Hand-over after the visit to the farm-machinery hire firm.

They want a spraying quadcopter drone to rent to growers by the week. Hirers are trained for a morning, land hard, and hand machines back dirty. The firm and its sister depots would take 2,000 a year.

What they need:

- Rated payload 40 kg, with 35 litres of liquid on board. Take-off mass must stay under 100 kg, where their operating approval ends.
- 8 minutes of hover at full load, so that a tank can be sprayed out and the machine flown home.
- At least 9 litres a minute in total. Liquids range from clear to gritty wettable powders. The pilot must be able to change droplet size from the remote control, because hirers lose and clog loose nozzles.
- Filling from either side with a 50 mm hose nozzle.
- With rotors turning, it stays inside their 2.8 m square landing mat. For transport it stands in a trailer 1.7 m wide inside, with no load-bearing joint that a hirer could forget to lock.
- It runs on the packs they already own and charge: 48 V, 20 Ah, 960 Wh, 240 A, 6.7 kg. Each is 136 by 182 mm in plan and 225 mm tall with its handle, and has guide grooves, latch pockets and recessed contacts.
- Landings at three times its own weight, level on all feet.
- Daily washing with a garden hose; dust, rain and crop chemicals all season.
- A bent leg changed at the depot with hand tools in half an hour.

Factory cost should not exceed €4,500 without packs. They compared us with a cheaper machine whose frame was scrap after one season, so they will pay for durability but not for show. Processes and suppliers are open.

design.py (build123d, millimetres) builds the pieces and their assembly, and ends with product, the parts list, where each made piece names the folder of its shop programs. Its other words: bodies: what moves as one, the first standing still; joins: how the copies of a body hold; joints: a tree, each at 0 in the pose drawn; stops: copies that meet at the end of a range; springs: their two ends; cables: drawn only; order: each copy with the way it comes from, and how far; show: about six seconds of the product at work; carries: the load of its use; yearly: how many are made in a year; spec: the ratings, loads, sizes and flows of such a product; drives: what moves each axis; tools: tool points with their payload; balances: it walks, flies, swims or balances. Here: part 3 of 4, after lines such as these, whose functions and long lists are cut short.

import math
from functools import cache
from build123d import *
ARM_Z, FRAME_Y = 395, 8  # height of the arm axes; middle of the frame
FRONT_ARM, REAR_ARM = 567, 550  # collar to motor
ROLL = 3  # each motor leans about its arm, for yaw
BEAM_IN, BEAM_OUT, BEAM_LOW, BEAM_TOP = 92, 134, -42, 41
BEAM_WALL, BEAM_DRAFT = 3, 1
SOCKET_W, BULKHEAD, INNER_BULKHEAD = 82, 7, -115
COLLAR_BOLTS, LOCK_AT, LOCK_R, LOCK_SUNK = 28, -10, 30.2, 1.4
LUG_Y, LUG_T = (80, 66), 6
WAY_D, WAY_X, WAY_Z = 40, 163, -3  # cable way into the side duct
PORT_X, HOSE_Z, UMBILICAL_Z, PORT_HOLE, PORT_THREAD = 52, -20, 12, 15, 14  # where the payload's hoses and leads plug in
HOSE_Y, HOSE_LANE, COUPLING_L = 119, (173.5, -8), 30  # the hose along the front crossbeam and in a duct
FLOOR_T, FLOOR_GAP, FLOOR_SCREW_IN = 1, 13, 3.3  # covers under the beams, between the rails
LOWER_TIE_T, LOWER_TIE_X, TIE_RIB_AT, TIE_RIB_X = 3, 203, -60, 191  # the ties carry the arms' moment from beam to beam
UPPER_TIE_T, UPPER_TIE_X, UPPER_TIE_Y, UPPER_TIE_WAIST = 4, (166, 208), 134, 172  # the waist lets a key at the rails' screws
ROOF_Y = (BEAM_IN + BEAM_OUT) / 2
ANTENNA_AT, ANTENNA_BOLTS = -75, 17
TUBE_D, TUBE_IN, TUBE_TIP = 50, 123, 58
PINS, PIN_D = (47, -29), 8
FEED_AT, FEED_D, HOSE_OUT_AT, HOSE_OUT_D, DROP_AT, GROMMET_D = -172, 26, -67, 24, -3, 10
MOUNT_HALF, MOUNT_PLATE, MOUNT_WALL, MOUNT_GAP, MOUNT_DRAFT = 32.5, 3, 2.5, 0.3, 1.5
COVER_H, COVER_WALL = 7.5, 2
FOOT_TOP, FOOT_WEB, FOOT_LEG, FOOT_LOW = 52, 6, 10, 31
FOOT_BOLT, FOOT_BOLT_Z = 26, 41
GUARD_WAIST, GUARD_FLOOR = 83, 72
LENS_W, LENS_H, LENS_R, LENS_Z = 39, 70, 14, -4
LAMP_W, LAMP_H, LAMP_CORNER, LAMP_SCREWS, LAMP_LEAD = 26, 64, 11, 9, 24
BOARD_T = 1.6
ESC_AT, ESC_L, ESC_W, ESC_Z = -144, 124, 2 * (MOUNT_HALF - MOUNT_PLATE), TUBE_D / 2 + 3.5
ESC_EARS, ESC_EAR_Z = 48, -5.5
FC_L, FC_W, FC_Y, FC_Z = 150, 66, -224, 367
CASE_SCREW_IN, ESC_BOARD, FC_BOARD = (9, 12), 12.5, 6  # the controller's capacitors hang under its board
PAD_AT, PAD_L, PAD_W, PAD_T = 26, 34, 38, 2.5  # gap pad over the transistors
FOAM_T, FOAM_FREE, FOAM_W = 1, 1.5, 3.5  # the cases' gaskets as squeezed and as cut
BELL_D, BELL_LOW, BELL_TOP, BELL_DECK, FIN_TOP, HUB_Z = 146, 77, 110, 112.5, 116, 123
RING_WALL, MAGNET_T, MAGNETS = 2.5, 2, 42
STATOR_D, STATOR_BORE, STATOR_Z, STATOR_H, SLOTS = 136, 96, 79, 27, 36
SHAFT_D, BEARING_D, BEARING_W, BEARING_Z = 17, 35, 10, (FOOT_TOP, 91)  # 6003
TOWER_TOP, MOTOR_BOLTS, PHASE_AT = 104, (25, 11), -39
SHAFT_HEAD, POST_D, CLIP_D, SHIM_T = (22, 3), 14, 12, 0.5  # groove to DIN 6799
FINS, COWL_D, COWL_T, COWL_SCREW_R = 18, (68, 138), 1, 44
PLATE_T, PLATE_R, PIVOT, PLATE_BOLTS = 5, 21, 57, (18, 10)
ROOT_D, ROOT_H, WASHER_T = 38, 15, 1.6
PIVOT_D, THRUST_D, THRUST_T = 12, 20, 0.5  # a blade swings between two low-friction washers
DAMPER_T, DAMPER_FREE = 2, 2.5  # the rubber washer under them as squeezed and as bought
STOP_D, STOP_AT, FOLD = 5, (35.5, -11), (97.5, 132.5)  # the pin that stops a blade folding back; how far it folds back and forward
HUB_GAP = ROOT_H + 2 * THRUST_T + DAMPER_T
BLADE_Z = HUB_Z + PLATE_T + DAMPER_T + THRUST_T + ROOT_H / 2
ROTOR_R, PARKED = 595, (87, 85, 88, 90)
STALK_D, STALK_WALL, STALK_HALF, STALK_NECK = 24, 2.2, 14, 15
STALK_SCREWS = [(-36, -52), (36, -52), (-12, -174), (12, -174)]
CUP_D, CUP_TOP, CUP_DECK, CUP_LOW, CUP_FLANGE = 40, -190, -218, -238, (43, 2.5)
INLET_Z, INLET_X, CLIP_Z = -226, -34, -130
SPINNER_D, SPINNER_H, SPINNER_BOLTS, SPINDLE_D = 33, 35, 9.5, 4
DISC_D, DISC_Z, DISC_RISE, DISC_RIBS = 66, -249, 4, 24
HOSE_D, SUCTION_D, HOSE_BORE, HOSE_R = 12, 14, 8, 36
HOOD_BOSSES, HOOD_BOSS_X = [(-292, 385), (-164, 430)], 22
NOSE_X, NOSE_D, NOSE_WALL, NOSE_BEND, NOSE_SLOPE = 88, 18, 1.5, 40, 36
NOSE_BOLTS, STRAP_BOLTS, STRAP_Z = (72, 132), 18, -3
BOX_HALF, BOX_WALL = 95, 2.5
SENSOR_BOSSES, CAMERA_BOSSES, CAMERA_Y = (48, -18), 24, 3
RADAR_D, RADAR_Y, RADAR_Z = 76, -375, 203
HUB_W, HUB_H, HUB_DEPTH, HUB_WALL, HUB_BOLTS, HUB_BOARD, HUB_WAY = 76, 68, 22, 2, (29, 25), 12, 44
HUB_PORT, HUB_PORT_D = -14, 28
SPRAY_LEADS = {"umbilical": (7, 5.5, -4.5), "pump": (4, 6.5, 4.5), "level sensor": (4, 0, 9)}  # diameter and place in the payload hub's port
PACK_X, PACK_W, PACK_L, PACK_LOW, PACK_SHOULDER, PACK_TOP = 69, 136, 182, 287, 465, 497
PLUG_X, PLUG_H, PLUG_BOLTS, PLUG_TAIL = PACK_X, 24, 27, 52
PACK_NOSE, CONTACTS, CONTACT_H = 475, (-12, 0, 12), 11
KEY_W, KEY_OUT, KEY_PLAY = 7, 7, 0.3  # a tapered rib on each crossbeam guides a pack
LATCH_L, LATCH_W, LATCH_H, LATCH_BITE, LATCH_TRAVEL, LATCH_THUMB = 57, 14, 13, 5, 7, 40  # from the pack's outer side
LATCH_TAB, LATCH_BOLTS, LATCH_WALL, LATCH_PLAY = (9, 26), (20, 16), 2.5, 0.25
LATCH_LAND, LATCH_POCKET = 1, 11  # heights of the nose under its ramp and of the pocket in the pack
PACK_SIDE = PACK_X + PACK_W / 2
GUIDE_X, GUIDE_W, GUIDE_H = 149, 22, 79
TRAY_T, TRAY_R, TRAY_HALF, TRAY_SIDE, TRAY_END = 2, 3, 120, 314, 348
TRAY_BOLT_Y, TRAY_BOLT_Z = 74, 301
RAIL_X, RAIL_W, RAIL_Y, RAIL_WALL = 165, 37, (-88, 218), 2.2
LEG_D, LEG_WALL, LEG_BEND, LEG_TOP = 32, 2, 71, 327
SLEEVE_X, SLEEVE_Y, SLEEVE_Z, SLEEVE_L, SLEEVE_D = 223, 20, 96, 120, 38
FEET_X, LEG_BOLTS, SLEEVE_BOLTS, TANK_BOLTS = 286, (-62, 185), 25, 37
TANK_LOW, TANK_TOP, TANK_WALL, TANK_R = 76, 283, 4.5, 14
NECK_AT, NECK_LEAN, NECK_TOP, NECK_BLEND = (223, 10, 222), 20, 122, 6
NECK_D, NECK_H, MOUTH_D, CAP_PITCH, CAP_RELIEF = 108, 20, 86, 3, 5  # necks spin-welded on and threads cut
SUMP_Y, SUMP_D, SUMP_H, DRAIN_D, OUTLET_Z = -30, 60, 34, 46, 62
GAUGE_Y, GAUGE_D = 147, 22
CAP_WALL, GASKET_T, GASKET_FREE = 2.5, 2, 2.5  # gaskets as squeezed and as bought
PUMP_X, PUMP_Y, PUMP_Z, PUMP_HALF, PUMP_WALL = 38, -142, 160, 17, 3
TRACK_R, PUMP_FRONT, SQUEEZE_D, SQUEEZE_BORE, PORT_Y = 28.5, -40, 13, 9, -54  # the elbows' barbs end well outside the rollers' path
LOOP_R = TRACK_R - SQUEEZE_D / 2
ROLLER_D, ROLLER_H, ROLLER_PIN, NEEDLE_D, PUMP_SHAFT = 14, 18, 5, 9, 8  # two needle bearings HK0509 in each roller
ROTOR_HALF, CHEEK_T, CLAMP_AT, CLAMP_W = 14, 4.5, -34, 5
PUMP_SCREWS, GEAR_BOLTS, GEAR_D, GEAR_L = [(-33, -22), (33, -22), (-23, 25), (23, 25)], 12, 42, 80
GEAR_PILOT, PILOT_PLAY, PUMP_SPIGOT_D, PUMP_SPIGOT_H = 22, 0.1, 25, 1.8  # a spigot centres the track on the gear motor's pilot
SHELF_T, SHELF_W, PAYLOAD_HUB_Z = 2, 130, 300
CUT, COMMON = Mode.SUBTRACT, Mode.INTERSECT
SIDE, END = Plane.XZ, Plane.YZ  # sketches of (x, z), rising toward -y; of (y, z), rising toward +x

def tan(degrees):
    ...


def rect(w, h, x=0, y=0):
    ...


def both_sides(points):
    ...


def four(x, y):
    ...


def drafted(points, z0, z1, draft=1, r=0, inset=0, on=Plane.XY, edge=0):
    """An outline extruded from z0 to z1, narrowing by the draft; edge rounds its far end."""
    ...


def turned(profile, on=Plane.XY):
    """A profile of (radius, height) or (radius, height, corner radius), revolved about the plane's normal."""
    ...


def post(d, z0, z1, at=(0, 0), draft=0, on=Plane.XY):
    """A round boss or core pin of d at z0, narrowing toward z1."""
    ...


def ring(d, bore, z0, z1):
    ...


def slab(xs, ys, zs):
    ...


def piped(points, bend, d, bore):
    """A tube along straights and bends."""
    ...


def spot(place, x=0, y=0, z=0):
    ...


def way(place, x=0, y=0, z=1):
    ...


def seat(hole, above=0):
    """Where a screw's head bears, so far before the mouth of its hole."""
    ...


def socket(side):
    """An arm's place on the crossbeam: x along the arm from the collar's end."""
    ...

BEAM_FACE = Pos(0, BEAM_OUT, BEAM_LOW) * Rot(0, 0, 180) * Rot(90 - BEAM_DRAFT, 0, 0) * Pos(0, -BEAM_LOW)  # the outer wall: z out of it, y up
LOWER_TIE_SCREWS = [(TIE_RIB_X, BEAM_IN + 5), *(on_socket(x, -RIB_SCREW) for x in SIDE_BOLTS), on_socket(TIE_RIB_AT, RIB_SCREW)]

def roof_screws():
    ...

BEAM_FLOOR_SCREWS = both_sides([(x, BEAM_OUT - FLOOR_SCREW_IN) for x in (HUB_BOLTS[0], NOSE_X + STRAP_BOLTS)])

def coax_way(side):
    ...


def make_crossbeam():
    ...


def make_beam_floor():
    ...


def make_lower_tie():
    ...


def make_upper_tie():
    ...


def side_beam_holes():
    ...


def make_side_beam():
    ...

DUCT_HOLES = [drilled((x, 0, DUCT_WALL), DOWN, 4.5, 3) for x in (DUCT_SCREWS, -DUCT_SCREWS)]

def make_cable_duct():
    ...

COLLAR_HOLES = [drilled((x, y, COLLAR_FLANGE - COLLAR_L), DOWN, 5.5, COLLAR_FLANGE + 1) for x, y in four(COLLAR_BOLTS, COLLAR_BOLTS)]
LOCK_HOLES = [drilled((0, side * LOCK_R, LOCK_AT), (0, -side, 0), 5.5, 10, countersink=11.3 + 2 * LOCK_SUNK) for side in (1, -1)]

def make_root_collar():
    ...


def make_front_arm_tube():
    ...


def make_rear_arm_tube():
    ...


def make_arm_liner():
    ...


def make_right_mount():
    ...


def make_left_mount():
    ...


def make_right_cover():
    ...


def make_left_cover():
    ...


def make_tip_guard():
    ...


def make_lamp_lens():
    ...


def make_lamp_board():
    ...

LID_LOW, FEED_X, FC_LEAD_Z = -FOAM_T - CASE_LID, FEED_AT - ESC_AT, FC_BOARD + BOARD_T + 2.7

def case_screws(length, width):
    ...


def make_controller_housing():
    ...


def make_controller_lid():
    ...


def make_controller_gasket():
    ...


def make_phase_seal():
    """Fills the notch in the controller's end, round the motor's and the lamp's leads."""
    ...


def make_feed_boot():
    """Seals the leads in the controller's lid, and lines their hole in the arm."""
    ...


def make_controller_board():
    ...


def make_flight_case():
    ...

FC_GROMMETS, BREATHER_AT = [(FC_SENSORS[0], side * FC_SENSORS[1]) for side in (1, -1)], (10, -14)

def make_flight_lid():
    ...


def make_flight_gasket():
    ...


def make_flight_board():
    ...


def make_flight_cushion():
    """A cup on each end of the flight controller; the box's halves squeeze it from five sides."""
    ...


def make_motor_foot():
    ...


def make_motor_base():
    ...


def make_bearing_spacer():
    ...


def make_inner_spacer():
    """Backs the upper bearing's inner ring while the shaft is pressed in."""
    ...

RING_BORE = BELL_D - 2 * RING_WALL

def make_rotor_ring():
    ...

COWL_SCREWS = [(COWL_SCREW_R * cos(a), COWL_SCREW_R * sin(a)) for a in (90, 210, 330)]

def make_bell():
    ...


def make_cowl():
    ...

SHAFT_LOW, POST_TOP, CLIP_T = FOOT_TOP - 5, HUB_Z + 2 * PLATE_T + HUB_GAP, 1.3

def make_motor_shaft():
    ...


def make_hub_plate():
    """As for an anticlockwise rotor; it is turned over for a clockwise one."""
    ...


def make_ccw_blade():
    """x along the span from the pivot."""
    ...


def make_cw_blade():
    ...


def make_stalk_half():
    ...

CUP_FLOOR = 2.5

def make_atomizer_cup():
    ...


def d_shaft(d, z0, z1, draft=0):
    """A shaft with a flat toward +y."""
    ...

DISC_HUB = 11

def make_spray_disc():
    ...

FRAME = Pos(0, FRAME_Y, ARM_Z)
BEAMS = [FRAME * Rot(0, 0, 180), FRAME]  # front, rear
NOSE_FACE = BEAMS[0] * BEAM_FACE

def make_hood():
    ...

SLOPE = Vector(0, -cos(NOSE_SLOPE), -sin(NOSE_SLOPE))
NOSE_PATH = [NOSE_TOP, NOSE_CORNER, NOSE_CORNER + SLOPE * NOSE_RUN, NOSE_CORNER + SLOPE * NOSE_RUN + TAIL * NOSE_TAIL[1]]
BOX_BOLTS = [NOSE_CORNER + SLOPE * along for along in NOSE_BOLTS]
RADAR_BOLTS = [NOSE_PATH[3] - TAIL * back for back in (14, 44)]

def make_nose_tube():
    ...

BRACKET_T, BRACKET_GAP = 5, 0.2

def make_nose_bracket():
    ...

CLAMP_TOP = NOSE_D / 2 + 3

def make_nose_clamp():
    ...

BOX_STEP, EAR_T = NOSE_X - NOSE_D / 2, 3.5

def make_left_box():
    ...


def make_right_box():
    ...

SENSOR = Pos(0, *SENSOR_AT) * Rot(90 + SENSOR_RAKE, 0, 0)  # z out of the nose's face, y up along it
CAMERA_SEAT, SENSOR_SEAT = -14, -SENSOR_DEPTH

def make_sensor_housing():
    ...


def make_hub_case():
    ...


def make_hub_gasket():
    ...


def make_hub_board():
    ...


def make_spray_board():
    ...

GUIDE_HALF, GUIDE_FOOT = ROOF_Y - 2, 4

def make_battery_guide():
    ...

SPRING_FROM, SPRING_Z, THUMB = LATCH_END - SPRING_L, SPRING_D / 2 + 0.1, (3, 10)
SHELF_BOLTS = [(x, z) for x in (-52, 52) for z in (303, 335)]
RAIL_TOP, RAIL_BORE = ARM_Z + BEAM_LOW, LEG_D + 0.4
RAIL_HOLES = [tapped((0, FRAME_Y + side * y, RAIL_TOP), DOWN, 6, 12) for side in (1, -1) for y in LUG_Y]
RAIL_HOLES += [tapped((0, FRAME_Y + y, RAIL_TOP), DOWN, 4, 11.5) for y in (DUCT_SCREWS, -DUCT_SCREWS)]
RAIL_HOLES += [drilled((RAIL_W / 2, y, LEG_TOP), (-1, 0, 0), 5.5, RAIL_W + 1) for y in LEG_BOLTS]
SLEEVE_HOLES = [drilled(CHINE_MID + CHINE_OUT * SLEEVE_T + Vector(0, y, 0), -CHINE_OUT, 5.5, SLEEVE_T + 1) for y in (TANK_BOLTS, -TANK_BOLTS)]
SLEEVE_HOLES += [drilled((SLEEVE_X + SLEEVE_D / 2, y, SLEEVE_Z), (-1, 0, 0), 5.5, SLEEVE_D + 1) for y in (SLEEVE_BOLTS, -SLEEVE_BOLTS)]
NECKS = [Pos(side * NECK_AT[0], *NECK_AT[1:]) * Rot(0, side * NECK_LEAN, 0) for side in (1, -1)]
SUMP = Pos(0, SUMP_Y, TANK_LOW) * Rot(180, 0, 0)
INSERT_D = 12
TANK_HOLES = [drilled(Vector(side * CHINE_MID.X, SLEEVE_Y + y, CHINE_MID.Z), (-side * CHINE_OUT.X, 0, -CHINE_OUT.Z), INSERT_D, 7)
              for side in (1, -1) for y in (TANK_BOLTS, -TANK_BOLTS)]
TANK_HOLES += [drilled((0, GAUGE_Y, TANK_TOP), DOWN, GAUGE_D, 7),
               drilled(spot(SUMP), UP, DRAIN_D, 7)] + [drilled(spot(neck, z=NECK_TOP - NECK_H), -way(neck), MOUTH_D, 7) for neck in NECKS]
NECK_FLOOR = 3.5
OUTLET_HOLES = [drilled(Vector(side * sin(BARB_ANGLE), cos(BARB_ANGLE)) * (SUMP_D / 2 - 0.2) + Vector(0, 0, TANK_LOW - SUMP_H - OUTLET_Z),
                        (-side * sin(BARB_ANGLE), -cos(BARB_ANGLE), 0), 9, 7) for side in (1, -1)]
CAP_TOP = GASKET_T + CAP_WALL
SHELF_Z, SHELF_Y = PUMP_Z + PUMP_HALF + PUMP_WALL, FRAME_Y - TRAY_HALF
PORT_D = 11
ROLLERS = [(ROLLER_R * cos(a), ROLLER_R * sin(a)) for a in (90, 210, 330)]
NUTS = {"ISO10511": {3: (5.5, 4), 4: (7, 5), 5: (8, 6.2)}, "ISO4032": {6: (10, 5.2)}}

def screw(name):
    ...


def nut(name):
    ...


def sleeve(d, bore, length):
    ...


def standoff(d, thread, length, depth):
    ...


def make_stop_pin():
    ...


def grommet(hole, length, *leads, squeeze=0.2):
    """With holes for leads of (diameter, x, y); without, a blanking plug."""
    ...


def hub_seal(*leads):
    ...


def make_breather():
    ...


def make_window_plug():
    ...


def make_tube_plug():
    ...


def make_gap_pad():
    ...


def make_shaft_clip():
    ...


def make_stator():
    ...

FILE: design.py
def make_magnet_ring():
    outside = RING_BORE - 0.1
    with BuildPart() as p:
        add(ring(outside, RING_BORE - 2 * MAGNET_T, STATOR_Z, STATOR_Z + STATOR_H))
        with PolarLocations(0, MAGNETS):
            add(slab((60, outside / 2 - 0.5), (-0.8, 0.8), (STATOR_Z, STATOR_Z + STATOR_H)), mode=CUT)
    return p.part


def make_disc_motor():
    with BuildPart() as p:
        add(post(SPINNER_D, CUP_DECK, CUP_DECK + SPINNER_H))
        add([post(3, CUP_DECK, CUP_DECK + 6, (0, y)) for y in (SPINNER_BOLTS, -SPINNER_BOLTS)] + [post(SPINDLE_D + 0.1, CUP_DECK, CUP_DECK + 18)], mode=CUT)
    return p.part


def make_disc_spindle():
    with BuildPart() as p:
        add(post(SPINDLE_D, DISC_Z + DISC_HUB, CUP_DECK + 17.9))
        add([d_shaft(SPINDLE_D, DISC_Z + 2, DISC_Z + DISC_HUB), post(3, DISC_Z - 4.5, DISC_Z + 2)])
    return p.part


def barb(root, tip, bore=HOSE_BORE):
    """A hose tail's profile from its root to its tip."""
    tooth = root + 0.45 * (tip - root)
    return [(bore / 2 + 0.2, root), (bore / 2 + 0.2, tooth), (bore / 2 + 0.5, tooth), (bore / 2 - 0.1, tip)]


def make_inlet_elbow():
    with BuildPart() as p:
        add([post(7, INLET_X, -8, (0, INLET_Z), on=END), post(10, INLET_X, -CUP_D / 2 + 0.4, (0, INLET_Z), on=END)])
        add([post(11, INLET_Z - 5.5, INLET_Z + 8, (INLET_X, 0)), turned([(0, INLET_Z + 8), *barb(INLET_Z + 8, INLET_Z + 20), (0, INLET_Z + 20)], Plane(Pos(INLET_X, 0)))])
        add([post(5.4, INLET_X - 2, -7, (0, INLET_Z), on=END), post(6, INLET_Z - 3, INLET_Z + 21, (INLET_X, 0))], mode=CUT)
    return p.part


def make_hose_clip():
    stem = STALK_D - 0.6
    with BuildPart() as p:
        with BuildSketch(Plane.XY.offset(CLIP_Z - 4)):
            Circle(stem / 2 + 1.3)
            with Locations((INLET_X, 0)):
                Circle(HOSE_D / 2 + 1.5)
                Rectangle(-INLET_X, 5, align=(Align.MIN, Align.CENTER))
                Circle(HOSE_D / 2 + 0.1, mode=CUT)
                Rectangle(10, 9, align=(Align.MAX, Align.CENTER), mode=CUT)
            Circle(stem / 2, mode=CUT)
            Rectangle(20, 19, align=(Align.MIN, Align.CENTER), mode=CUT)
        extrude(amount=8)
    return p.part


def antenna(base, d, height):
    with BuildPart() as p:
        add(turned([(0, 0), (23, 0), (23, base, 3), (d / 2 + 2, base + 7), (d / 2 + 2, base + 15), (d / 2, base + 16), (d / 2 - 1, height, 1.5), (0, height)]))
        for x in (ANTENNA_BOLTS, -ANTENNA_BOLTS):
            add([post(4.5, 0, 4, (x, 0)), post(7.8, 4, 40, (x, 0))], mode=CUT)
    return p.part


def make_radar():
    r, half = RADAR_D / 2, NOSE_X - NOSE_D / 2
    with BuildPart() as p:
        add(turned([(0, 3 - half), (r, 3 - half, 4), (r, half - 3, 4), (0, half - 3)], Plane(END.location * Pos(RADAR_Y, RADAR_Z))))
        add(drafted([(RADAR_Y - 4, RADAR_Z - 2), (RADAR_Y + 56, RADAR_Z - 2), (RADAR_Y + 56, RADAR_Z + 32), (RADAR_Y + 8, RADAR_Z + 32)],
                    -half, half, 0, r=4, on=END))  # looks at the ground
        add(drafted(rect(2 * SENSOR_BOSSES[0] + 16, 70, 0, SENSOR_BOSSES[1] - 28), SENSOR_SEAT, SENSOR_SEAT - 4, 0, r=5, on=Plane(SENSOR)))
        for side in (1, -1):
            add(post(4, SENSOR_SEAT - 5, SENSOR_SEAT + 1, (side * SENSOR_BOSSES[0], SENSOR_BOSSES[1]), on=Plane(SENSOR)), mode=CUT)
            add([post(4, side * half, side * (half - 10), (at.Y, at.Z), on=END) for at in RADAR_BOLTS], mode=CUT)
    return p.part


def make_camera():
    with BuildPart() as p:
        add(turned([(0, -0.2), (8, -0.6), (10.3, -1.4), (10.3, CAMERA_SEAT), (0, CAMERA_SEAT)], Plane(Pos(0, CAMERA_Y + 2))))
        add(drafted(rect(2 * CAMERA_BOSSES + 10, 14, 0, CAMERA_Y), CAMERA_SEAT, CAMERA_SEAT - 2, 0, r=4))
        add(drafted(rect(32, 28, 0, CAMERA_Y + 2), CAMERA_SEAT + 4, CAMERA_SEAT - 14, 0, r=3))
        add([post(4, CAMERA_SEAT, CAMERA_SEAT - 3, (x, CAMERA_Y)) for x in (CAMERA_BOSSES, -CAMERA_BOSSES)], mode=CUT)
    return p.part


ROOF_Z = ARM_Z + BEAM_TOP

def make_battery():
    """y from the middle of the frame, z from the floor."""
    nose, low, sill = ROOF_Z + PLUG_H + 1, ARM_Z + BEAM_LOW, ROOF_Z + UPPER_TIE_T - LATCH_PLAY  # it stands on the tray, clear of the socket's body
    with BuildPart() as p:
        add(drafted(rect(PACK_W, PACK_L), PACK_LOW, PACK_SHOULDER, 0, r=10))
        add(drafted(rect(PACK_W, PACK_L), PACK_SHOULDER, PACK_TOP, 28, r=20, edge=3))
        add(drafted(rect(PACK_W - 26, 60, 0, ROOF_Y - 12), nose, PACK_NOSE, 0, r=6))
        add(drafted([(-62, PACK_TOP - 2), (-46, PACK_TOP + 15, 8), (46, PACK_TOP + 15, 8), (62, PACK_TOP - 2)], -11, 11, 0, on=END))  # handle
        add(drafted([(-36, PACK_TOP - 16), (-44, PACK_TOP - 2), (-40, PACK_TOP + 5, 4), (40, PACK_TOP + 5, 4), (44, PACK_TOP - 2), (36, PACK_TOP - 16)],
                    -36, 36, 0, on=END), mode=CUT)
        add([slab((x - 1.5, x + 1.5), (ROOF_Y - 8, ROOF_Y + 8), (nose, nose - 1 - CONTACT_H)) for x in CONTACTS])  # dead while the pack is out
        for side in (1, -1):
            groove = rect(KEY_W + 2 * KEY_PLAY, 2 * (KEY_OUT + KEY_PLAY), 0, side * BEAM_IN)
            add([drafted(groove, *span, r=2) for span in ((low, ROOF_Z, BEAM_DRAFT), (low, PACK_LOW, 0), (PACK_LOW + 20, PACK_LOW, -20))], mode=CUT)
            add(slab((side * (PACK_W / 2 - LATCH_BITE - 1), side * PACK_W), (-LATCH_W / 2 - 1, LATCH_W / 2 + 1), (sill, sill + LATCH_POCKET)), mode=CUT)
            add([slab((side * (PACK_W / 2 - 2), side * PACK_W), (y - 4, y + 4), (PACK_LOW + 20, PACK_SHOULDER - 15)) for y in range(-60, 61, 20) if y], mode=CUT)
    return p.part


def make_battery_socket():
    with BuildPart() as p:
        add(drafted(rect(2 * PLUG_BOLTS + 12, 28), 0, 4, 0, r=5))
        add([drafted(rect(42, 28), 0, PLUG_H, 0, r=3), drafted(rect(36, 18), 0, -PLUG_TAIL, 0, r=4)])
        for x in CONTACTS:  # the sprung contacts float in these slots, out of a finger's reach
            add([drafted(rect(4, 17, x), PLUG_H - 2, *span) for span in ((PLUG_H, -30), (PLUG_H - CONTACT_H - 1, 0))], mode=CUT)
        add([post(5.5, 0, 4, (x, 0)) for x in (PLUG_BOLTS, -PLUG_BOLTS)], mode=CUT)
    return p.part


PORT_OUT, PORT_STEM, PORT_NUT_H = 10, 8, 3  # the ports' z is out of the crossbeam's face, their y up
HOSE_IN, HOSE_DROP, UMBILICAL_DROP = HOSE_Y - BEAM_OUT, PORT_OUT + 9, PORT_OUT + 24


def port_socket(back):
    with BuildPart() as p:
        add([post(18, -BEAM_WALL, back), post(PORT_THREAD, -BEAM_WALL, PORT_OUT)])
        add(post(10, PORT_OUT, PORT_OUT - PORT_STEM), mode=CUT)
    return p.part


def port_plug(length):
    with BuildPart() as p:
        add([post(10.04, PORT_OUT - PORT_STEM, PORT_OUT), turned([(0, PORT_OUT), (8, PORT_OUT), (8, length, 2), (0, length)])])
    return p.part


def make_hose_socket():
    with BuildPart() as p:
        add(port_socket(HOSE_IN - 6.5))
        add(turned([(0, 0), (5.5, 0), (5.5, 10), *barb(10, 22), (0, 22)], END.shift_origin((0, 0, HOSE_IN))))
        add([post(6.4, PORT_OUT, HOSE_IN - 3.2), post(6.4, 0, 23, (0, HOSE_IN), on=END)], mode=CUT)
    return p.part


def make_hose_plug():
    with BuildPart() as p:
        add(port_plug(HOSE_DROP + 7))
        add(turned([(0, 0), (5.5, 0), (5.5, 10), *barb(10, 22), (0, 22)], SIDE.shift_origin((0, 0, HOSE_DROP))))
        add([post(6.4, 0, HOSE_DROP + 3.2), post(6.4, 0, 23, (0, HOSE_DROP), on=SIDE)], mode=CUT)
    return p.part


def make_port_nut():
    with BuildPart() as p:
        with BuildSketch():
            RegularPolygon(8.5, 6, major_radius=False, rotation=30)
            Circle(PORT_THREAD / 2, mode=CUT)
        extrude(amount=PORT_NUT_H)
    return p.part


def make_hose_coupling():
    half = COUPLING_L / 2
    side = [(6.7, half), *barb(half, half + 12), (3.2, half + 12)]
    with BuildPart() as p:
        add(turned([*side, *((r, -z) for r, z in side[::-1])]))
    return p.part


def make_level_sensor():
    with BuildPart() as p:
        add(turned([(0, 12), (15, 12, 3), (15, 2), (7.5, 2), (7.5, -10), (5, -12), (5, -165), (10, -165), (10, -185), (0, -185)]))
    return p.part


def make_sensor_bush():
    r = GAUGE_D / 2 + 0.6  # squeezed by 15 % in the tank's wall
    with BuildPart() as p:
        add(turned([(7.5, 2), (15, 2), (15, 0), (r, 0), (r, -TANK_WALL - 0.5), (r + 0.6, -TANK_WALL - 0.5), (r - 1, -9), (7.5, -9)]))
    return p.part


def make_tank_insert():
    with BuildPart() as p:
        add(post(INSERT_D, 0, -18))
        add(post(5, 0, -14), mode=CUT)
    return p.part


def make_strainer():
    """It comes out with the cap; what it has caught lies inside it."""
    r, face, seat_z = (SUMP_D - CAP_PITCH) / 2, GASKET_T - GASKET_FREE, NECK_FLOOR - SUMP_H - 0.5
    with BuildPart() as p:
        add(turned([(r, face), (r, GASKET_T), (17.5, GASKET_T), (17.5, seat_z), (23, seat_z), (23, seat_z + GASKET_FREE), (19, seat_z + GASKET_FREE), (19, face)]))
        with PolarLocations(0, 12):
            add(slab((13, 22), (-3, 3), (seat_z + 5, -3)), mode=CUT)
    return p.part


def make_vent():
    with BuildPart() as p:
        add(turned([(1, -CAP_WALL - 3), (3.6, -CAP_WALL - 3), (4.7, -CAP_WALL), (4.2, -CAP_WALL), (4.2, 0), (9, 0), (8, 3), (1, 3)]))
    return p.part


def make_outlet_barb():
    with BuildPart() as p:
        add(turned([(3.2, -5), (4.5, -5), (4.5, 0.4), (5.5, 0.4), (5.5, 4), *barb(4, 16), (3.2, 16)]))
    return p.part


def make_pump_elbow():
    """y and z as in the pump."""
    front = -PUMP_FRONT
    with BuildPart() as p:
        add(turned([(0, front - 14), *barb(front - 1.8, front - 14, SQUEEZE_BORE + 0.5)[::-1], (6.1, front - 1.8), (6.1, front - 0.3),
                    (PORT_D / 2 - 0.1, front - 0.3), (PORT_D / 2 - 0.1, front + 3.4), (7.5, front + 3.4), (7.5, -PORT_Y), (0, -PORT_Y)], SIDE))
        add(turned([(0, -10), (9, -10, 3), (9, 10), *barb(10, 22), (0, 22)], Plane(Pos(0, PORT_Y))))
        add([post(6.4, front - 15, -PORT_Y + 2, on=SIDE), post(6.6, -4, 23, (0, PORT_Y))], mode=CUT)
    return p.part


def make_tube_clamp():
    """As pinched shut, with its ear toward +x."""
    r = SQUEEZE_D / 2 - 0.3
    with BuildPart() as p:
        with BuildSketch():
            Circle(r + 0.5)
            with Locations((r + 1.5, 0)):
                Rectangle(3, 5)
                Rectangle(2, 4, mode=CUT)
            Circle(r, mode=CUT)
        extrude(amount=CLAMP_W / 2, both=True)
    return p.part


def make_pump_tube():
    end = PUMP_FRONT + 1.8
    with BuildPart() as p:
        add(piped([(LOOP_R, end, 0), (LOOP_R, LOOP_R, 0), (-LOOP_R, LOOP_R, 0), (-LOOP_R, end, 0)], LOOP_R, SQUEEZE_D, SQUEEZE_BORE))
    return p.part


GEAR_FACE, GEAR_SOCKET = PUMP_HALF + PUMP_WALL + SHELF_T, Rot(0, 0, 135) * Pos(24, 0, GEAR_L - 40)


def make_pump_motor():
    r = GEAR_D / 2
    with BuildPart() as p:
        add(turned([(0, -SHELF_T), (GEAR_PILOT / 2, -SHELF_T), (GEAR_PILOT / 2, 0), (r, 0), (r, 34), (r - 1, 35), (r - 1, GEAR_L - 14), (r, GEAR_L - 13), (r, GEAR_L, 3), (0, GEAR_L)]))
        add(drafted(rect(14, 10), 0, 12, 0, r=2, on=Plane(GEAR_SOCKET)))
        add([post(4, 0, 10, at) for at in four(GEAR_BOLTS, GEAR_BOLTS)] + [post(PUMP_SHAFT + 0.1, -SHELF_T, 16)], mode=CUT)
    return p.part


def make_pump_shaft():
    with BuildPart() as p:
        add(post(PUMP_SHAFT, ROTOR_HALF, GEAR_FACE + 15.9))
        add(d_shaft(PUMP_SHAFT, 1 - PUMP_HALF - PUMP_WALL, ROTOR_HALF))
    return p.part


# ---------------------------------------------------------------- Places

ARMS = [(BEAMS[0], -1, FRONT_ARM), (BEAMS[0], 1, FRONT_ARM), (BEAMS[1], 1, REAR_ARM), (BEAMS[1], -1, REAR_ARM)]  # front left, front right, rear left, rear right
ROOTS = [beam * socket(side) * Rot(-side * ROLL, 0, 0) for beam, side, _ in ARMS]
PODS = [root * Pos(arm, 0, 0) for root, (_, _, arm) in zip(ROOTS, ARMS)]
ROTORS = [pod * Rot(0, 0, angle) for pod, angle in zip(PODS, PARKED)]
TAILS = PODS[2:]
PUMPS = [Pos(side * PUMP_X, PUMP_Y, PUMP_Z) for side in (1, -1)]
HUBS = [NOSE_FACE, BEAMS[1] * BEAM_FACE, Pos(0, SHELF_Y - SHELF_T, PAYLOAD_HUB_Z) * Rot(90, 0, 180)]
FLIGHT = Pos(0, FC_Y, FC_Z)
CAPS = [neck * Pos(0, 0, NECK_TOP) for neck in NECKS]
DRAIN = SUMP * Pos(0, 0, SUMP_H)
SIDES = [Location(), Rot(0, 0, 180)]
PUMP_MOTORS = [pump * Pos(0, 0, GEAR_FACE) * Rot(0, 0, a) for pump, a in zip(PUMPS, (0, -90))]
PUMP_PLUGS = [spot(motor * GEAR_SOCKET, 3, 0, 12) for motor in PUMP_MOTORS]
HOSE_IN_ARM = (-4, -9)  # across and up
HOSE_PORTS, UMBILICAL_PORTS = ([NOSE_FACE * Pos(side * PORT_X, z) for side in (1, -1)] for z in (HOSE_Z, UMBILICAL_Z))
COUPLINGS = [FRAME * Pos(side * HOSE_LANE[0], 0, HOSE_LANE[1]) * Rot(-90, 0, 0) for side in (1, -1)]


def hose(points, bend=HOSE_R, d=HOSE_D):
    with BuildPart() as p:
        add(piped(points, bend, d, HOSE_BORE))
    return p.part


def suction_hose(side):
    barb = DRAIN * seat(OUTLET_HOLES[side < 0])
    start, out, port = spot(barb, z=4), way(barb), Vector(side * (PUMP_X + LOOP_R), PUMP_Y + PORT_Y, PUMP_Z - 10)
    return hose([start, start + out * 52, Vector(port.X, port.Y, 74), port], [0, 40, 42, 0], SUCTION_D)


def into_arm(k, x, across, up):
    """Where a lead that runs along y at x meets its line in arm k."""
    a, along = spot(ROOTS[k], 0, across, up), way(ROOTS[k], 1, 0, 0)
    return a + along * ((x - a.X) / along.X)


def pump_hose(side):
    port, plug = Vector(side * (PUMP_X - LOOP_R), PUMP_Y + PORT_Y, PUMP_Z + 10), HOSE_PORTS[side < 0]
    return hose([port, port + Vector(0, 0, 80), spot(plug, 0, -42, HOSE_DROP), spot(plug, 0, -10, HOSE_DROP)])


def delivery_hose(side):
    """From the socket in the front crossbeam to the coupling in the duct."""
    port, end = HOSE_PORTS[side < 0], spot(COUPLINGS[side < 0], z=-COUPLING_L / 2)
    return hose([*(spot(port, side * x, 0, HOSE_IN) for x in (10, 32)), (end.X, FRAME_Y - HOSE_Y, end.Z), end])


def arm_hose(side):
    k, (across, up) = 2 + (side < 0), HOSE_IN_ARM
    duct = [spot(COUPLINGS[side < 0], z=COUPLING_L / 2), into_arm(k, side * HOSE_LANE[0], side * across, up)]
    arm = [(-150, side * across, up), (-72, 0, up), (-52, 0, -48), (-46, 0, -78), (INLET_X, 0, -112), (INLET_X, 0, INLET_Z + 8)]
    return hose([*duct, *(spot(PODS[k], *at) for at in arm)])


def on(places, *locals_):
    return [place * local for place in places for local in locals_]


def seats(holes, above=0):
    return [seat(hole, above) for hole in holes]


def facing(at, out):
    return Plane(at, z_dir=out).location


def across(x, z, y):
    """The two ends of a pin or bolt through an arm's mount, the -y side first."""
    return [facing((x, side * y, z), (0, side, 0)) for side in (-1, 1)]


def either(at):
    return [facing((side * at[0], at[1], at[2]), (side, 0, 0)) for side in (1, -1)]


FLIP = Rot(180, 0, 0)
ESCS = on(PODS, Pos(ESC_AT, 0, ESC_Z))
PIVOTS = [Rot(0, 0, a) * Pos(PIVOT, 0, 0) for a in (0, 180)]
ROOF_PLUGS, ROOF_GUIDES, ROOF_ANTENNAS, ROOF_TIES = roof_screws()
LATCHES = on(on([FRAME], *SIDES), Pos(PACK_SIDE, 0, BEAM_TOP + UPPER_TIE_T))
SPINS = (1, -1, -1, 1)  # anticlockwise and clockwise, seen from above
RAILS = [Pos(side * RAIL_X, 0, 0) for side in (1, -1)]
DUCTS = on(on([Pos(0, FRAME_Y, RAIL_TOP)], *SIDES), Pos(RAIL_X, 0, 0) * Rot(0, 0, -90))
SLEEVES = on([Pos(0, SLEEVE_Y, 0)], *SIDES)
STRAPS = on([NOSE_FACE], Pos(NOSE_X, STRAP_Z), Pos(-NOSE_X, STRAP_Z))
PLATES_TOP = HUB_Z + 2 * PLATE_T + HUB_GAP
RAIL_IN, RAIL_OUT, PIN_L = RAIL_X - RAIL_W / 2, RAIL_X + RAIL_W / 2, 2 * MOUNT_HALF - 0.4
TIE_L, PIN_THREAD = 2 * (BOX_STEP - BOX_WALL), 13.5

PLACES = {
    "Crossbeam": BEAMS,
    "Beam floor": on(BEAMS, Pos(0, 0, BEAM_LOW - FLOOR_T)),
    "Lower tie": on(BEAMS, Pos(0, 0, BEAM_LOW - LOWER_TIE_T)),
    "Upper tie": on(BEAMS, Pos(0, 0, BEAM_TOP)),
    "Tie screw": on(BEAMS, *(Pos(*at, BEAM_TOP + UPPER_TIE_T) for at in ROOF_TIES), *(Pos(*at, BEAM_LOW - LOWER_TIE_T) * FLIP for at in both_sides(LOWER_TIE_SCREWS))),
    "Floor screw": on(BEAMS, *(Pos(*at, BEAM_LOW - FLOOR_T) * FLIP for at in BEAM_FLOOR_SCREWS)),
    "Blanking plug": on(HUBS[1:2], *(Pos(x, z) for x in (PORT_X, -PORT_X) for z in (HOSE_Z, UMBILICAL_Z))),
    "Window plug": on(BEAMS[:1], *(Pos(side * PLUG_X, ROOF_Y, BEAM_TOP) for side in (1, -1))),
    "Way grommet": on(BEAMS, *(facing((side * WAY_X, BEAM_IN + BEAM_WALL + (WAY_Z - BEAM_LOW) * tan(BEAM_DRAFT), WAY_Z), (0, 1, 0)) for side in (1, -1))),
    "Hose socket": [port * turn for port, turn in zip(HOSE_PORTS, SIDES)], "Hose plug": HOSE_PORTS, "Hose coupling": COUPLINGS,
    "Umbilical socket": UMBILICAL_PORTS, "Umbilical plug": UMBILICAL_PORTS, "Port nut": UMBILICAL_PORTS + HOSE_PORTS,
    "Side beam": on([FRAME], *SIDES),
    "Side beam screw": on(on([FRAME], *SIDES), *(seat(hole) for k, hole in enumerate(side_beam_holes()) if k % 4 < 2)),
    "Side beam inner screw": on(on([FRAME], *SIDES), *(seat(hole) for k, hole in enumerate(side_beam_holes()) if k % 4 >= 2)),
    "Cable duct": DUCTS,
    "Duct screw": on(DUCTS, *seats(DUCT_HOLES)),
    "RTK antenna": [beam * socket(side) * Pos(ANTENNA_AT, 0, BEAM_TOP) for beam, side, _ in ARMS[:2]],
    "Radio antenna": [beam * socket(side) * Pos(ANTENNA_AT, 0, BEAM_TOP) for beam, side, _ in ARMS[2:]],
    "Antenna screw": on(BEAMS, *(Pos(*at, BEAM_TOP + 4) for at in ROOF_ANTENNAS)),
    "Hub case": HUBS,
    "Hub gasket": HUBS,
    "Hub board": on(HUBS[:2], Pos(0, 0, HUB_BOARD)), "Spray board": on(HUBS[2:], Pos(0, 0, HUB_BOARD)),
    **{name: [hub * Pos(0, HUB_PORT, HUB_DEPTH)] for name, hub in zip(("Hub grommet", "Hub plug", "Spray grommet"), HUBS)},
    "Hub spacer": on(HUBS, *(Pos(*at) for at in four(*HUB_BOLTS))),
    "Hub screw": on(HUBS[:2], *(Pos(*at, HUB_DEPTH) for at in four(*HUB_BOLTS))),
    "Payload hub screw": on(HUBS[2:], *(Pos(*at, HUB_DEPTH) for at in four(*HUB_BOLTS))),
    "Payload hub nut": on(HUBS[2:], *(Pos(x, y, -SHELF_T - TRAY_T * (y < 0)) * FLIP for x, y in four(*HUB_BOLTS))),
    "Root collar": on(ROOTS, END.location),
    "Collar screw": on(on(ROOTS, END.location), *seats(COLLAR_HOLES)),
    "Lock screw": on(on(ROOTS, END.location), *seats(LOCK_HOLES, -LOCK_SUNK)),
    "Front arm tube": PODS[:2],
    "Rear arm tube": TAILS,
    "Grommet": on(TAILS, Pos(DROP_AT, 0, -TUBE_D / 2) * FLIP)
    + on([FLIGHT], *(Pos(*at, LID_LOW) * FLIP for at in FC_GROMMETS), facing((0, FC_W / 2 - FC_LEAD_Z * tan(1), FC_LEAD_Z), (0, 1, 0))),
    "Long grommet": [beam * socket(side) * facing((INNER_BULKHEAD - BULKHEAD, *coax_way(side)), (-1, 0, 0)) for beam, side, _ in ARMS],
    "Arm liner": on(ROOTS, END.location * Pos(0, 0, -TUBE_IN)),
    "Right mount": PODS, "Left mount": PODS, "Right cover": PODS, "Left cover": PODS, "Tip guard": PODS, "Lamp lens": PODS,
    "Cross pin": on(PODS, *(across(x, 0, -PIN_L / 2)[0] for x in PINS)),
    "Cover screw": on(PODS, *(end for x in PINS for end in across(x, 0, MOUNT_HALF + COVER_H))),
    "Foot washer": on(PODS, *(end for x in (FOOT_BOLT, -FOOT_BOLT) for end in across(x, FOOT_BOLT_Z, MOUNT_HALF))),
    "Foot screw": on(PODS, *(end for x in (FOOT_BOLT, -FOOT_BOLT) for end in across(x, FOOT_BOLT_Z, MOUNT_HALF + WASHER_T))),
    "Controller screw": on(PODS, *(end for x in (ESC_EARS, -ESC_EARS) for end in across(ESC_AT + x, ESC_Z + ESC_EAR_Z, MOUNT_HALF))),
    "Lamp board": on(PODS, END.location * Pos(0, LENS_Z, GUARD_FLOOR + 2)),
    "Lamp screw": on(PODS, *(END.location * Pos(0, z, GUARD_FLOOR + 2 + BOARD_T) for z in (LAMP_SCREWS, -LAMP_SCREWS))),
    "Controller housing": ESCS, "Controller lid": ESCS, "Phase seal": ESCS, "Feed boot": ESCS,
    "Controller gasket": on(ESCS, Pos(0, 0, -FOAM_T)),
    "Controller board": on(ESCS, Pos(0, 0, ESC_BOARD)),
    "Gap pad": on(ESCS, Pos(PAD_AT, 0, ESC_BOARD + BOARD_T + PAD_T) * FLIP),
    "Lid screw": on(ESCS, *(Pos(*at, LID_LOW) * FLIP for at in case_screws(ESC_L, ESC_W))),
    "Motor foot": PODS, "Motor base": PODS, "Stator": PODS,
    "Motor screw": on(PODS, *(Pos(*at, FOOT_TOP - FOOT_WEB) * FLIP for at in four(*MOTOR_BOLTS))),
    "Bearing outer ring": on(PODS, *(Pos(0, 0, z) for z in BEARING_Z)),
    "Bearing inner ring": on(PODS, *(Pos(0, 0, z) for z in BEARING_Z)),
    "Bearing spacer": on(PODS, Pos(0, 0, BEARING_Z[0] + BEARING_W)),
    "Inner spacer": on(PODS, Pos(0, 0, BEARING_Z[0] + BEARING_W)),
    "Bell": ROTORS, "Rotor ring": ROTORS, "Magnet ring": ROTORS, "Motor shaft": ROTORS,
    "Shaft shim": on(ROTORS, Pos(0, 0, FOOT_TOP - SHIM_T)),
    "Shaft clip": on(ROTORS, Pos(0, 0, FOOT_TOP - SHIM_T - CLIP_T)),
    "Cowl": on(ROTORS, Pos(0, 0, FIN_TOP)),
    "Cowl screw": on(ROTORS, *(Pos(*at, FIN_TOP + COWL_T) for at in COWL_SCREWS)),
    "Hub plate": [rotor * (Pos(0, 0, z) if spin > 0 else Pos(0, 0, z + PLATE_T) * FLIP) for rotor, spin in zip(ROTORS, SPINS) for z in (HUB_Z, PLATES_TOP - PLATE_T)],
    "Stop pin": [rotor * turn * Pos(STOP_AT[0], spin * STOP_AT[1], HUB_Z) for rotor, spin in zip(ROTORS, SPINS) for turn in SIDES],
    "Plate spacer": on(ROTORS, *(Pos(*at, HUB_Z + PLATE_T) for at in four(*PLATE_BOLTS))),
    "Plate screw": on(ROTORS, *(Pos(*at, PLATES_TOP) for at in four(*PLATE_BOLTS))),
    "Blade pin": on(on(ROTORS, *PIVOTS), Pos(0, 0, HUB_Z)),
    "Thrust washer": on(on(ROTORS, *PIVOTS), Pos(0, 0, BLADE_Z - ROOT_H / 2 - THRUST_T), Pos(0, 0, BLADE_Z + ROOT_H / 2)),
    "Friction washer": on(on(ROTORS, *PIVOTS), Pos(0, 0, HUB_Z + PLATE_T - (DAMPER_FREE - DAMPER_T) / 2)),
    "Blade washer": on(on(ROTORS, *PIVOTS), Pos(0, 0, PLATES_TOP)),
    "Blade screw": on(on(ROTORS, *PIVOTS), Pos(0, 0, PLATES_TOP + WASHER_T), Pos(0, 0, HUB_Z) * FLIP),
    "CCW blade": on(on([ROTORS[0], ROTORS[3]], *PIVOTS), Pos(0, 0, BLADE_Z)),
    "CW blade": on(on(ROTORS[1:3], *PIVOTS), Pos(0, 0, BLADE_Z)),
    "Stalk half": on(TAILS, *SIDES),
    "Stalk screw": on(TAILS, *(across(*at, STALK_HALF)[0] for at in STALK_SCREWS)),
    "Stalk nut": on(TAILS, *(across(*at, STALK_HALF)[1] for at in STALK_SCREWS)),
    "Atomizer cup": TAILS, "Disc motor": TAILS, "Disc spindle": TAILS, "Spray disc": TAILS, "Inlet elbow": TAILS, "Hose clip": TAILS,
    "Disc nut": on(TAILS, Pos(0, 0, DISC_Z) * FLIP),
    "Disc motor screw": on(TAILS, *(Pos(0, y, CUP_DECK - CUP_FLOOR) * FLIP for y in (SPINNER_BOLTS, -SPINNER_BOLTS))),
    "Nose tube": [Pos(NOSE_X, 0, 0), Pos(-NOSE_X, 0, 0)],
    "Tube plug": [facing(NOSE_PATH[end] + Vector(x, 0, 0), NOSE_PATH[end] - NOSE_PATH[before]) for x in (NOSE_X, -NOSE_X) for end, before in ((0, 1), (3, 2))],
    "Nose bracket": STRAPS,
    "Bracket screw": on(STRAPS, *(Pos(x, 0, BRACKET_GAP + BRACKET_T) for x in (STRAP_BOLTS, -STRAP_BOLTS))),
    "Nose clamp": [Plane((BOX_BOLTS[0] + BOX_BOLTS[1]) / 2 + Vector(side * NOSE_X, 0, 0), x_dir=SLOPE.cross(Vector(1, 0, 0)), z_dir=(side, 0, 0)).location for side in (1, -1)],
    "Box tie": [facing((-TIE_L / 2, at.Y, at.Z), (1, 0, 0)) for at in BOX_BOLTS],
    "Upper box screw": either((NOSE_X + CLAMP_TOP, BOX_BOLTS[0].Y, BOX_BOLTS[0].Z)),
    "Lower box screw": either((NOSE_X + CLAMP_TOP, BOX_BOLTS[1].Y, BOX_BOLTS[1].Z)),
    "Left box": SIDES[:1], "Right box": SIDES[:1], "Hood": SIDES[:1], "Radar": SIDES[:1],
    "Hood screw": [Pos(side * HOOD_BOSS_X, y, z - EAR_T) * FLIP for y, z in HOOD_BOSSES for side in (1, -1)],
    "Flight case": [FLIGHT], "Flight lid": [FLIGHT], "Flight board": [FLIGHT * Pos(0, 0, FC_BOARD)], "Flight gasket": [FLIGHT * Pos(0, 0, -FOAM_T)],
    "Flight cushion": on([FLIGHT], *SIDES), "Breather": [FLIGHT * Pos(*BREATHER_AT, LID_LOW) * FLIP],
    "Flight lid screw": on([FLIGHT], *(Pos(*at, LID_LOW) * FLIP for at in case_screws(FC_L, FC_W))),
    "Radar screw": [end for at in RADAR_BOLTS for end in either((NOSE_X + NOSE_D / 2, at.Y, at.Z))],
    "Sensor housing": [SENSOR], "Camera": [SENSOR],
    "Sensor screw": on([SENSOR], *(Pos(side * x, y, z) * FLIP for x, y, z in ((CAMERA_BOSSES, CAMERA_Y, CAMERA_SEAT - 2), (*SENSOR_BOSSES, SENSOR_SEAT - 4)) for side in (1, -1))),
    "Battery": [Pos(side * PACK_X, FRAME_Y, 0) for side in (1, -1)],
    "Battery socket": on([FRAME], *(Pos(side * PLUG_X, ROOF_Y, BEAM_TOP) for side in (1, -1))),
    "Socket screw": on([FRAME], *(Pos(*at, BEAM_TOP + 4) for at in ROOF_PLUGS)),
    "Battery guide": on([FRAME], *(Pos(side * GUIDE_X, 0, BEAM_TOP) for side in (1, -1))),
    "Guide screw": on(BEAMS, *(Pos(*at, BEAM_TOP + GUIDE_FOOT) for at in ROOF_GUIDES)),
    "Battery latch": LATCHES, "Latch housing": LATCHES, "Latch spring": on(LATCHES, Pos(SPRING_FROM, 0, SPRING_Z) * END.location),
    "Latch screw": on(LATCHES, *(Pos(LATCH_BOLTS[0], side * LATCH_BOLTS[1], 3) for side in (1, -1))),
    "Latch nut": on(LATCHES, *(Pos(LATCH_BOLTS[0], side * LATCH_BOLTS[1], -UPPER_TIE_T) * FLIP for side in (1, -1))),
    "Battery tray": [Pos(0, FRAME_Y, 0)],
    "Tray bolt": [end for y in (TRAY_BOLT_Y, -TRAY_BOLT_Y) for end in either((RAIL_IN + RAIL_WALL, FRAME_Y + y, TRAY_BOLT_Z))],
    "Tray nut": [end * FLIP for y in (TRAY_BOLT_Y, -TRAY_BOLT_Y) for end in either((RAIL_IN - TRAY_T, FRAME_Y + y, TRAY_BOLT_Z))],
    "Left rail": RAILS[:1], "Right rail": RAILS[1:],
    "Rail screw": on(RAILS, *seats(RAIL_HOLES[:4], LUG_T)),
    "Front left leg": SIDES[:1], "Front right leg": SIDES[:1], "Rear left leg": SIDES[:1], "Rear right leg": SIDES[:1],
    "Leg sleeve": SLEEVES,
    "Leg bolt": [either(at)[k] for k in (0, 1) for at in (*((RAIL_OUT, y, LEG_TOP) for y in LEG_BOLTS),
                                                          *((SLEEVE_X + SLEEVE_D / 2, SLEEVE_Y + y, SLEEVE_Z) for y in (SLEEVE_BOLTS, -SLEEVE_BOLTS)))],
    "Leg nut": [either(at)[k] * FLIP for k in (0, 1) for at in (*((RAIL_IN, y, LEG_TOP) for y in LEG_BOLTS),
                                                                *((SLEEVE_X - SLEEVE_D / 2, SLEEVE_Y + y, SLEEVE_Z) for y in (SLEEVE_BOLTS, -SLEEVE_BOLTS)))],
    "Tank": SIDES[:1],
    "Tank insert": seats(TANK_HOLES[:4]),
    "Tank screw": on(SLEEVES, *seats(SLEEVE_HOLES[:2])),
    "Filler neck": CAPS, "Outlet neck": [DRAIN],
    "Filler cap": CAPS, "Cap gasket": on(CAPS, Pos(0, 0, GASKET_T - GASKET_FREE)), "Vent": on(CAPS, Pos(0, 0, CAP_TOP)),
    "Level sensor": [Pos(0, GAUGE_Y, TANK_TOP)], "Sensor bush": [Pos(0, GAUGE_Y, TANK_TOP)],

    "Strainer": [DRAIN], "Outlet cap": [DRAIN], "Outlet barb": on([DRAIN], *seats(OUTLET_HOLES)),
    "Pump bracket": SIDES[:1],
    "Shelf bolt": [facing((x, SHELF_Y - SHELF_T, z), (0, -1, 0)) for x, z in SHELF_BOLTS],
    "Shelf nut": [facing((x, SHELF_Y + TRAY_T, z), (0, 1, 0)) for x, z in SHELF_BOLTS],
    "Pump housing": PUMPS, "Pump cover": PUMPS, "Pump shaft": PUMPS, "Pump tube": PUMPS,
    "Pump motor": PUMP_MOTORS,
    "Pump motor screw": on(PUMPS, *(Pos(*at, PUMP_HALF) * FLIP for at in four(GEAR_BOLTS, GEAR_BOLTS))),
    "Pump cover screw": on(PUMPS, *(Pos(*at, -PUMP_HALF - PUMP_WALL) * FLIP for at in PUMP_SCREWS)),
    "Pump rotor": on(PUMPS, Location(), Rot(0, 180, 0)),
    "Pump roller": on(PUMPS, *(Pos(*at) for at in ROLLERS)),
    "Roller pin": on(PUMPS, *(Pos(*at) for at in ROLLERS)),
    "Needle bearing": on(PUMPS, *(Pos(*at, z) for at in ROLLERS for z in (0, -ROLLER_H / 2))),
    "Tube clamp": on(PUMPS, *(Plane((x, CLAMP_AT, 0), x_dir=(-x, 0, 0), z_dir=(0, 1, 0)).location for x in (LOOP_R, -LOOP_R))),
    "Pump elbow": [pump * Pos(x, 0, 0) * Rot(0, 180 * (x * side > 0), 0) for pump, side in zip(PUMPS, (1, -1)) for x in (LOOP_R, -LOOP_R)],
    **{f"{hand} {kind} hose": SIDES[:1] for hand in ("Left", "Right") for kind in ("suction", "pump", "delivery", "arm")},
}

BLACK, BRIGHT = "blackened steel", "stainless steel"
FASTENERS = {
    "Floor screw": ("ISO7380 M3x8", BRIGHT), "Tie screw": ("ISO7380 M5x12", BLACK), "Disc nut": ("ISO10511 M3", BRIGHT),
    "Side beam screw": ("ISO7380 M5x10", BRIGHT), "Side beam inner screw": ("ISO7380 M5x10", BLACK),
    "Duct screw": ("ISO7380 M4x10", BLACK), "Antenna screw": ("ISO4762 M4x10", BRIGHT),
    "Hub screw": ("ISO7380 M4x30", BLACK), "Payload hub screw": ("ISO7380 M4x35", BLACK), "Payload hub nut": ("ISO10511 M4", BRIGHT), "Collar screw": ("ISO4762 M5x14", BLACK),
    "Lock screw": ("ISO10642 M5x12", BLACK), "Cover screw": ("ISO7380 M4x16", BRIGHT), "Foot screw": ("ISO7380 M8x16", BRIGHT), "Controller screw": ("ISO7380 M4x10", BRIGHT),
    "Lamp screw": ("TAPPING 2.2x9.5", BRIGHT), "Lid screw": ("ISO7380 M3x22", BRIGHT), "Flight lid screw": ("ISO7380 M3x16", BRIGHT),
    "Motor screw": ("ISO4762 M6x20", BRIGHT), "Cowl screw": ("ISO7380 M3x6", BRIGHT),
    "Plate screw": ("ISO7380 M5x40", BRIGHT), "Blade screw": ("ISO7380 M8x12", BRIGHT), "Stalk screw": ("ISO7380 M3x35", BRIGHT),
    "Stalk nut": ("ISO10511 M3", BRIGHT), "Disc motor screw": ("ISO7380 M3x6", BRIGHT), "Bracket screw": ("ISO7380 M5x12", BRIGHT), "Upper box screw": ("ISO7380 M5x35", BLACK),
    "Lower box screw": ("ISO7380 M5x35", BRIGHT), "Hood screw": ("TAPPING 3.5x16", BRIGHT), "Radar screw": ("ISO7380 M4x25", BLACK), "Sensor screw": ("TAPPING 3.5x13", BRIGHT),
    "Socket screw": ("ISO7380 M5x12", BLACK), "Guide screw": ("ISO7380 M5x12", BRIGHT), "Latch screw": ("ISO7380 M5x16", BRIGHT), "Latch nut": ("ISO10511 M5", BRIGHT),
    "Tray bolt": ("ISO7380 M6x10", BRIGHT),
    "Tray nut": ("ISO4032 M6", BRIGHT), "Rail screw": ("ISO4762 M6x14", BLACK), "Leg bolt": ("ISO7380 M5x45", BLACK),
    "Leg nut": ("ISO10511 M5", BLACK), "Tank screw": ("ISO7380 M5x16", BRIGHT),
    "Shelf bolt": ("ISO7380 M5x12", BLACK), "Shelf nut": ("ISO10511 M5", BRIGHT), "Pump motor screw": ("ISO7380 M4x12", BRIGHT), "Pump cover screw": ("TAPPING 3.5x13", BRIGHT),
}


def copies(name, shape=None):
    if shape is None:
        size = FASTENERS[name][0]
        shape = nut(size) if size.split()[0] in NUTS else screw(size)
    return [place * shape for place in PLACES[name]]


if __name__ == "__main__":
    assembly = Compound(children=[
        *copies("Crossbeam", make_crossbeam()),  # Crossbeam
        *copies("Beam floor", make_beam_floor()),  # Beam floor
        *copies("Lower tie", make_lower_tie()),  # Lower tie
        *copies("Upper tie", make_upper_tie()),  # Upper tie
        *copies("Tie screw"),  # Tie screw
        *copies("Floor screw"),  # Floor screw
        *copies("Blanking plug", grommet(PORT_HOLE, 4)),  # Blanking plug
        *copies("Window plug", make_window_plug()),  # Window plug
        *copies("Way grommet", grommet(WAY_D, 5, (WAY_D - 4, 0, 0))),  # Way grommet
        *copies("Hose socket", make_hose_socket()),  # Hose socket
        *copies("Hose plug", make_hose_plug()),  # Hose plug
        *copies("Hose coupling", make_hose_coupling()),  # Hose coupling
        *copies("Umbilical socket", port_socket(-21)),  # Umbilical socket
        *copies("Umbilical plug", port_plug(UMBILICAL_DROP + 6)),  # Umbilical plug
        *copies("Port nut", make_port_nut()),  # Port nut
        *copies("Side beam", make_side_beam()),  # Side beam
        *copies("Side beam screw"),  # Side beam screw
        *copies("Side beam inner screw"),  # Side beam inner screw
        *copies("Cable duct", make_cable_duct()),  # Cable duct
        *copies("Duct screw"),  # Duct screw
        *copies("RTK antenna", antenna(14, 23, 75)),  # RTK antenna
        *copies("Radio antenna", antenna(7, 18, 87)),  # Radio antenna
        *copies("Antenna screw"),  # Antenna screw
        *copies("Hub case", make_hub_case()),  # Hub case
        *copies("Hub board", make_hub_board()),  # Hub board
        *copies("Spray board", make_spray_board()),  # Spray board
        *copies("Hub gasket", make_hub_gasket()),  # Hub gasket
        *copies("Hub grommet", hub_seal((5, 0, 0))),  # Hub grommet
        *copies("Hub plug", hub_seal()),  # Hub plug
        *copies("Spray grommet", hub_seal(*{(d, side * x, y) for d, x, y in SPRAY_LEADS.values() for side in (1, -1)})),  # Spray grommet
        *copies("Hub spacer", sleeve(7, 4.3, HUB_BOARD)),  # Hub spacer
        *copies("Hub screw"),  # Hub screw
        *copies("Payload hub screw"),  # Payload hub screw
        *copies("Payload hub nut"),  # Payload hub nut
        *copies("Root collar", make_root_collar()),  # Root collar
        *copies("Collar screw"),  # Collar screw
        *copies("Lock screw"),  # Lock screw
        *copies("Front arm tube", make_front_arm_tube()),  # Front arm tube
        *copies("Rear arm tube", make_rear_arm_tube()),  # Rear arm tube
        *copies("Grommet", grommet(GROMMET_D, 4, (5, 0, 0))),  # Grommet
        *copies("Long grommet", grommet(GROMMET_D, 9, (5, 0, 0))),  # Long grommet
        *copies("Arm liner", make_arm_liner()),  # Arm liner
        *copies("Right mount", make_right_mount()),  # Right mount
        *copies("Left mount", make_left_mount()),  # Left mount
        *copies("Right cover", make_right_cover()),  # Right cover
        *copies("Left cover", make_left_cover()),  # Left cover
        *copies("Tip guard", make_tip_guard()),  # Tip guard
        *copies("Lamp lens", make_lamp_lens()),  # Lamp lens
        *copies("Cross pin", standoff(PIN_D, 4, PIN_L, 12)),  # Cross pin
        *copies("Cover screw"),  # Cover screw
        *copies("Foot washer", sleeve(16, 8.4, WASHER_T)),  # Foot washer
        *copies("Foot screw"),  # Foot screw
        *copies("Controller screw"),  # Controller screw
        *copies("Lamp board", make_lamp_board()),  # Lamp board
        *copies("Lamp screw"),  # Lamp screw
        *copies("Controller housing", make_controller_housing()),  # Controller housing
        *copies("Controller lid", make_controller_lid()),  # Controller lid
        *copies("Controller gasket", make_controller_gasket()),  # Controller gasket
        *copies("Phase seal", make_phase_seal()),  # Phase seal
        *copies("Feed boot", make_feed_boot()),  # Feed boot
        *copies("Controller board", make_controller_board()),  # Controller board
        *copies("Gap pad", make_gap_pad()),  # Gap pad
        *copies("Lid screw"),  # Lid screw
        *copies("Motor foot", make_motor_foot()),  # Motor foot
        *copies("Motor base", make_motor_base()),  # Motor base
        *copies("Stator", make_stator()),  # Stator
        *copies("Motor screw"),  # Motor screw
        *copies("Bearing outer ring", sleeve(BEARING_D, 23.2, BEARING_W)),  # Bearing outer ring
        *copies("Bearing inner ring", sleeve(22.8, SHAFT_D, BEARING_W)),  # Bearing inner ring
        *copies("Bearing spacer", make_bearing_spacer()),  # Bearing spacer
        *copies("Inner spacer", make_inner_spacer()),  # Inner spacer
        *copies("Bell", make_bell()),  # Bell
        *copies("Rotor ring", make_rotor_ring()),  # Rotor ring
        *copies("Magnet ring", make_magnet_ring()),  # Magnet ring
        *copies("Motor shaft", make_motor_shaft()),  # Motor shaft
        *copies("Shaft shim", sleeve(22, SHAFT_D + 0.1, SHIM_T)),  # Shaft shim
        *copies("Shaft clip", make_shaft_clip()),  # Shaft clip
        *copies("Cowl", make_cowl()),  # Cowl
        *copies("Cowl screw"),  # Cowl screw
        *copies("Hub plate", make_hub_plate()),  # Hub plate
        *copies("Stop pin", make_stop_pin()),  # Stop pin
        *copies("Plate spacer", sleeve(8, 5.3, HUB_GAP)),  # Plate spacer
        *copies("Plate screw"),  # Plate screw
        *copies("Blade pin", standoff(PIVOT_D, 8, PLATES_TOP - HUB_Z, PIN_THREAD)),  # Blade pin
        *copies("Thrust washer", sleeve(THRUST_D, PIVOT_D + 0.2, THRUST_T)),  # Thrust washer
        *copies("Friction washer", sleeve(THRUST_D, PIVOT_D + 0.2, DAMPER_FREE)),  # Friction washer
        *copies("Blade washer", sleeve(16, 8.4, WASHER_T)),  # Blade washer
        *copies("Blade screw"),  # Blade screw
        *copies("CCW blade", make_ccw_blade()),  # CCW blade
        *copies("CW blade", make_cw_blade()),  # CW blade
        *copies("Stalk half", make_stalk_half()),  # Stalk half
        *copies("Stalk screw"),  # Stalk screw
        *copies("Stalk nut"),  # Stalk nut
        *copies("Atomizer cup", make_atomizer_cup()),  # Atomizer cup
        *copies("Disc motor", make_disc_motor()),  # Disc motor
        *copies("Disc spindle", make_disc_spindle()),  # Disc spindle
        *copies("Spray disc", make_spray_disc()),  # Spray disc
        *copies("Inlet elbow", make_inlet_elbow()),  # Inlet elbow
        *copies("Hose clip", make_hose_clip()),  # Hose clip
        *copies("Disc nut"),  # Disc nut
        *copies("Disc motor screw"),  # Disc motor screw
        *copies("Nose tube", make_nose_tube()),  # Nose tube
        *copies("Tube plug", make_tube_plug()),  # Tube plug
        *copies("Nose bracket", make_nose_bracket()),  # Nose bracket
        *copies("Bracket screw"),  # Bracket screw
        *copies("Nose clamp", make_nose_clamp()),  # Nose clamp
        *copies("Box tie", standoff(9, 5, TIE_L, 15)),  # Box tie
        *copies("Upper box screw"),  # Upper box screw
        *copies("Lower box screw"),  # Lower box screw
        *copies("Left box", make_left_box()),  # Left box
        *copies("Right box", make_right_box()),  # Right box
        *copies("Hood", make_hood()),  # Hood
        *copies("Radar", make_radar()),  # Radar
        *copies("Hood screw"),  # Hood screw
        *copies("Flight case", make_flight_case()),  # Flight case
        *copies("Flight lid", make_flight_lid()),  # Flight lid
        *copies("Flight board", make_flight_board()),  # Flight board
        *copies("Flight gasket", make_flight_gasket()),  # Flight gasket
        *copies("Flight cushion", make_flight_cushion()),  # Flight cushion
        *copies("Breather", make_breather()),  # Breather
        *copies("Flight lid screw"),  # Flight lid screw
        *copies("Radar screw"),  # Radar screw
        *copies("Sensor housing", make_sensor_housing()),  # Sensor housing
        *copies("Camera", make_camera()),  # Camera
        *copies("Sensor screw"),  # Sensor screw
        *copies("Battery", make_battery()),  # Battery
        *copies("Battery socket", make_battery_socket()),  # Battery socket
        *copies("Socket screw"),  # Socket screw
        *copies("Battery guide", make_battery_guide()),  # Battery guide
        *copies("Guide screw"),  # Guide screw
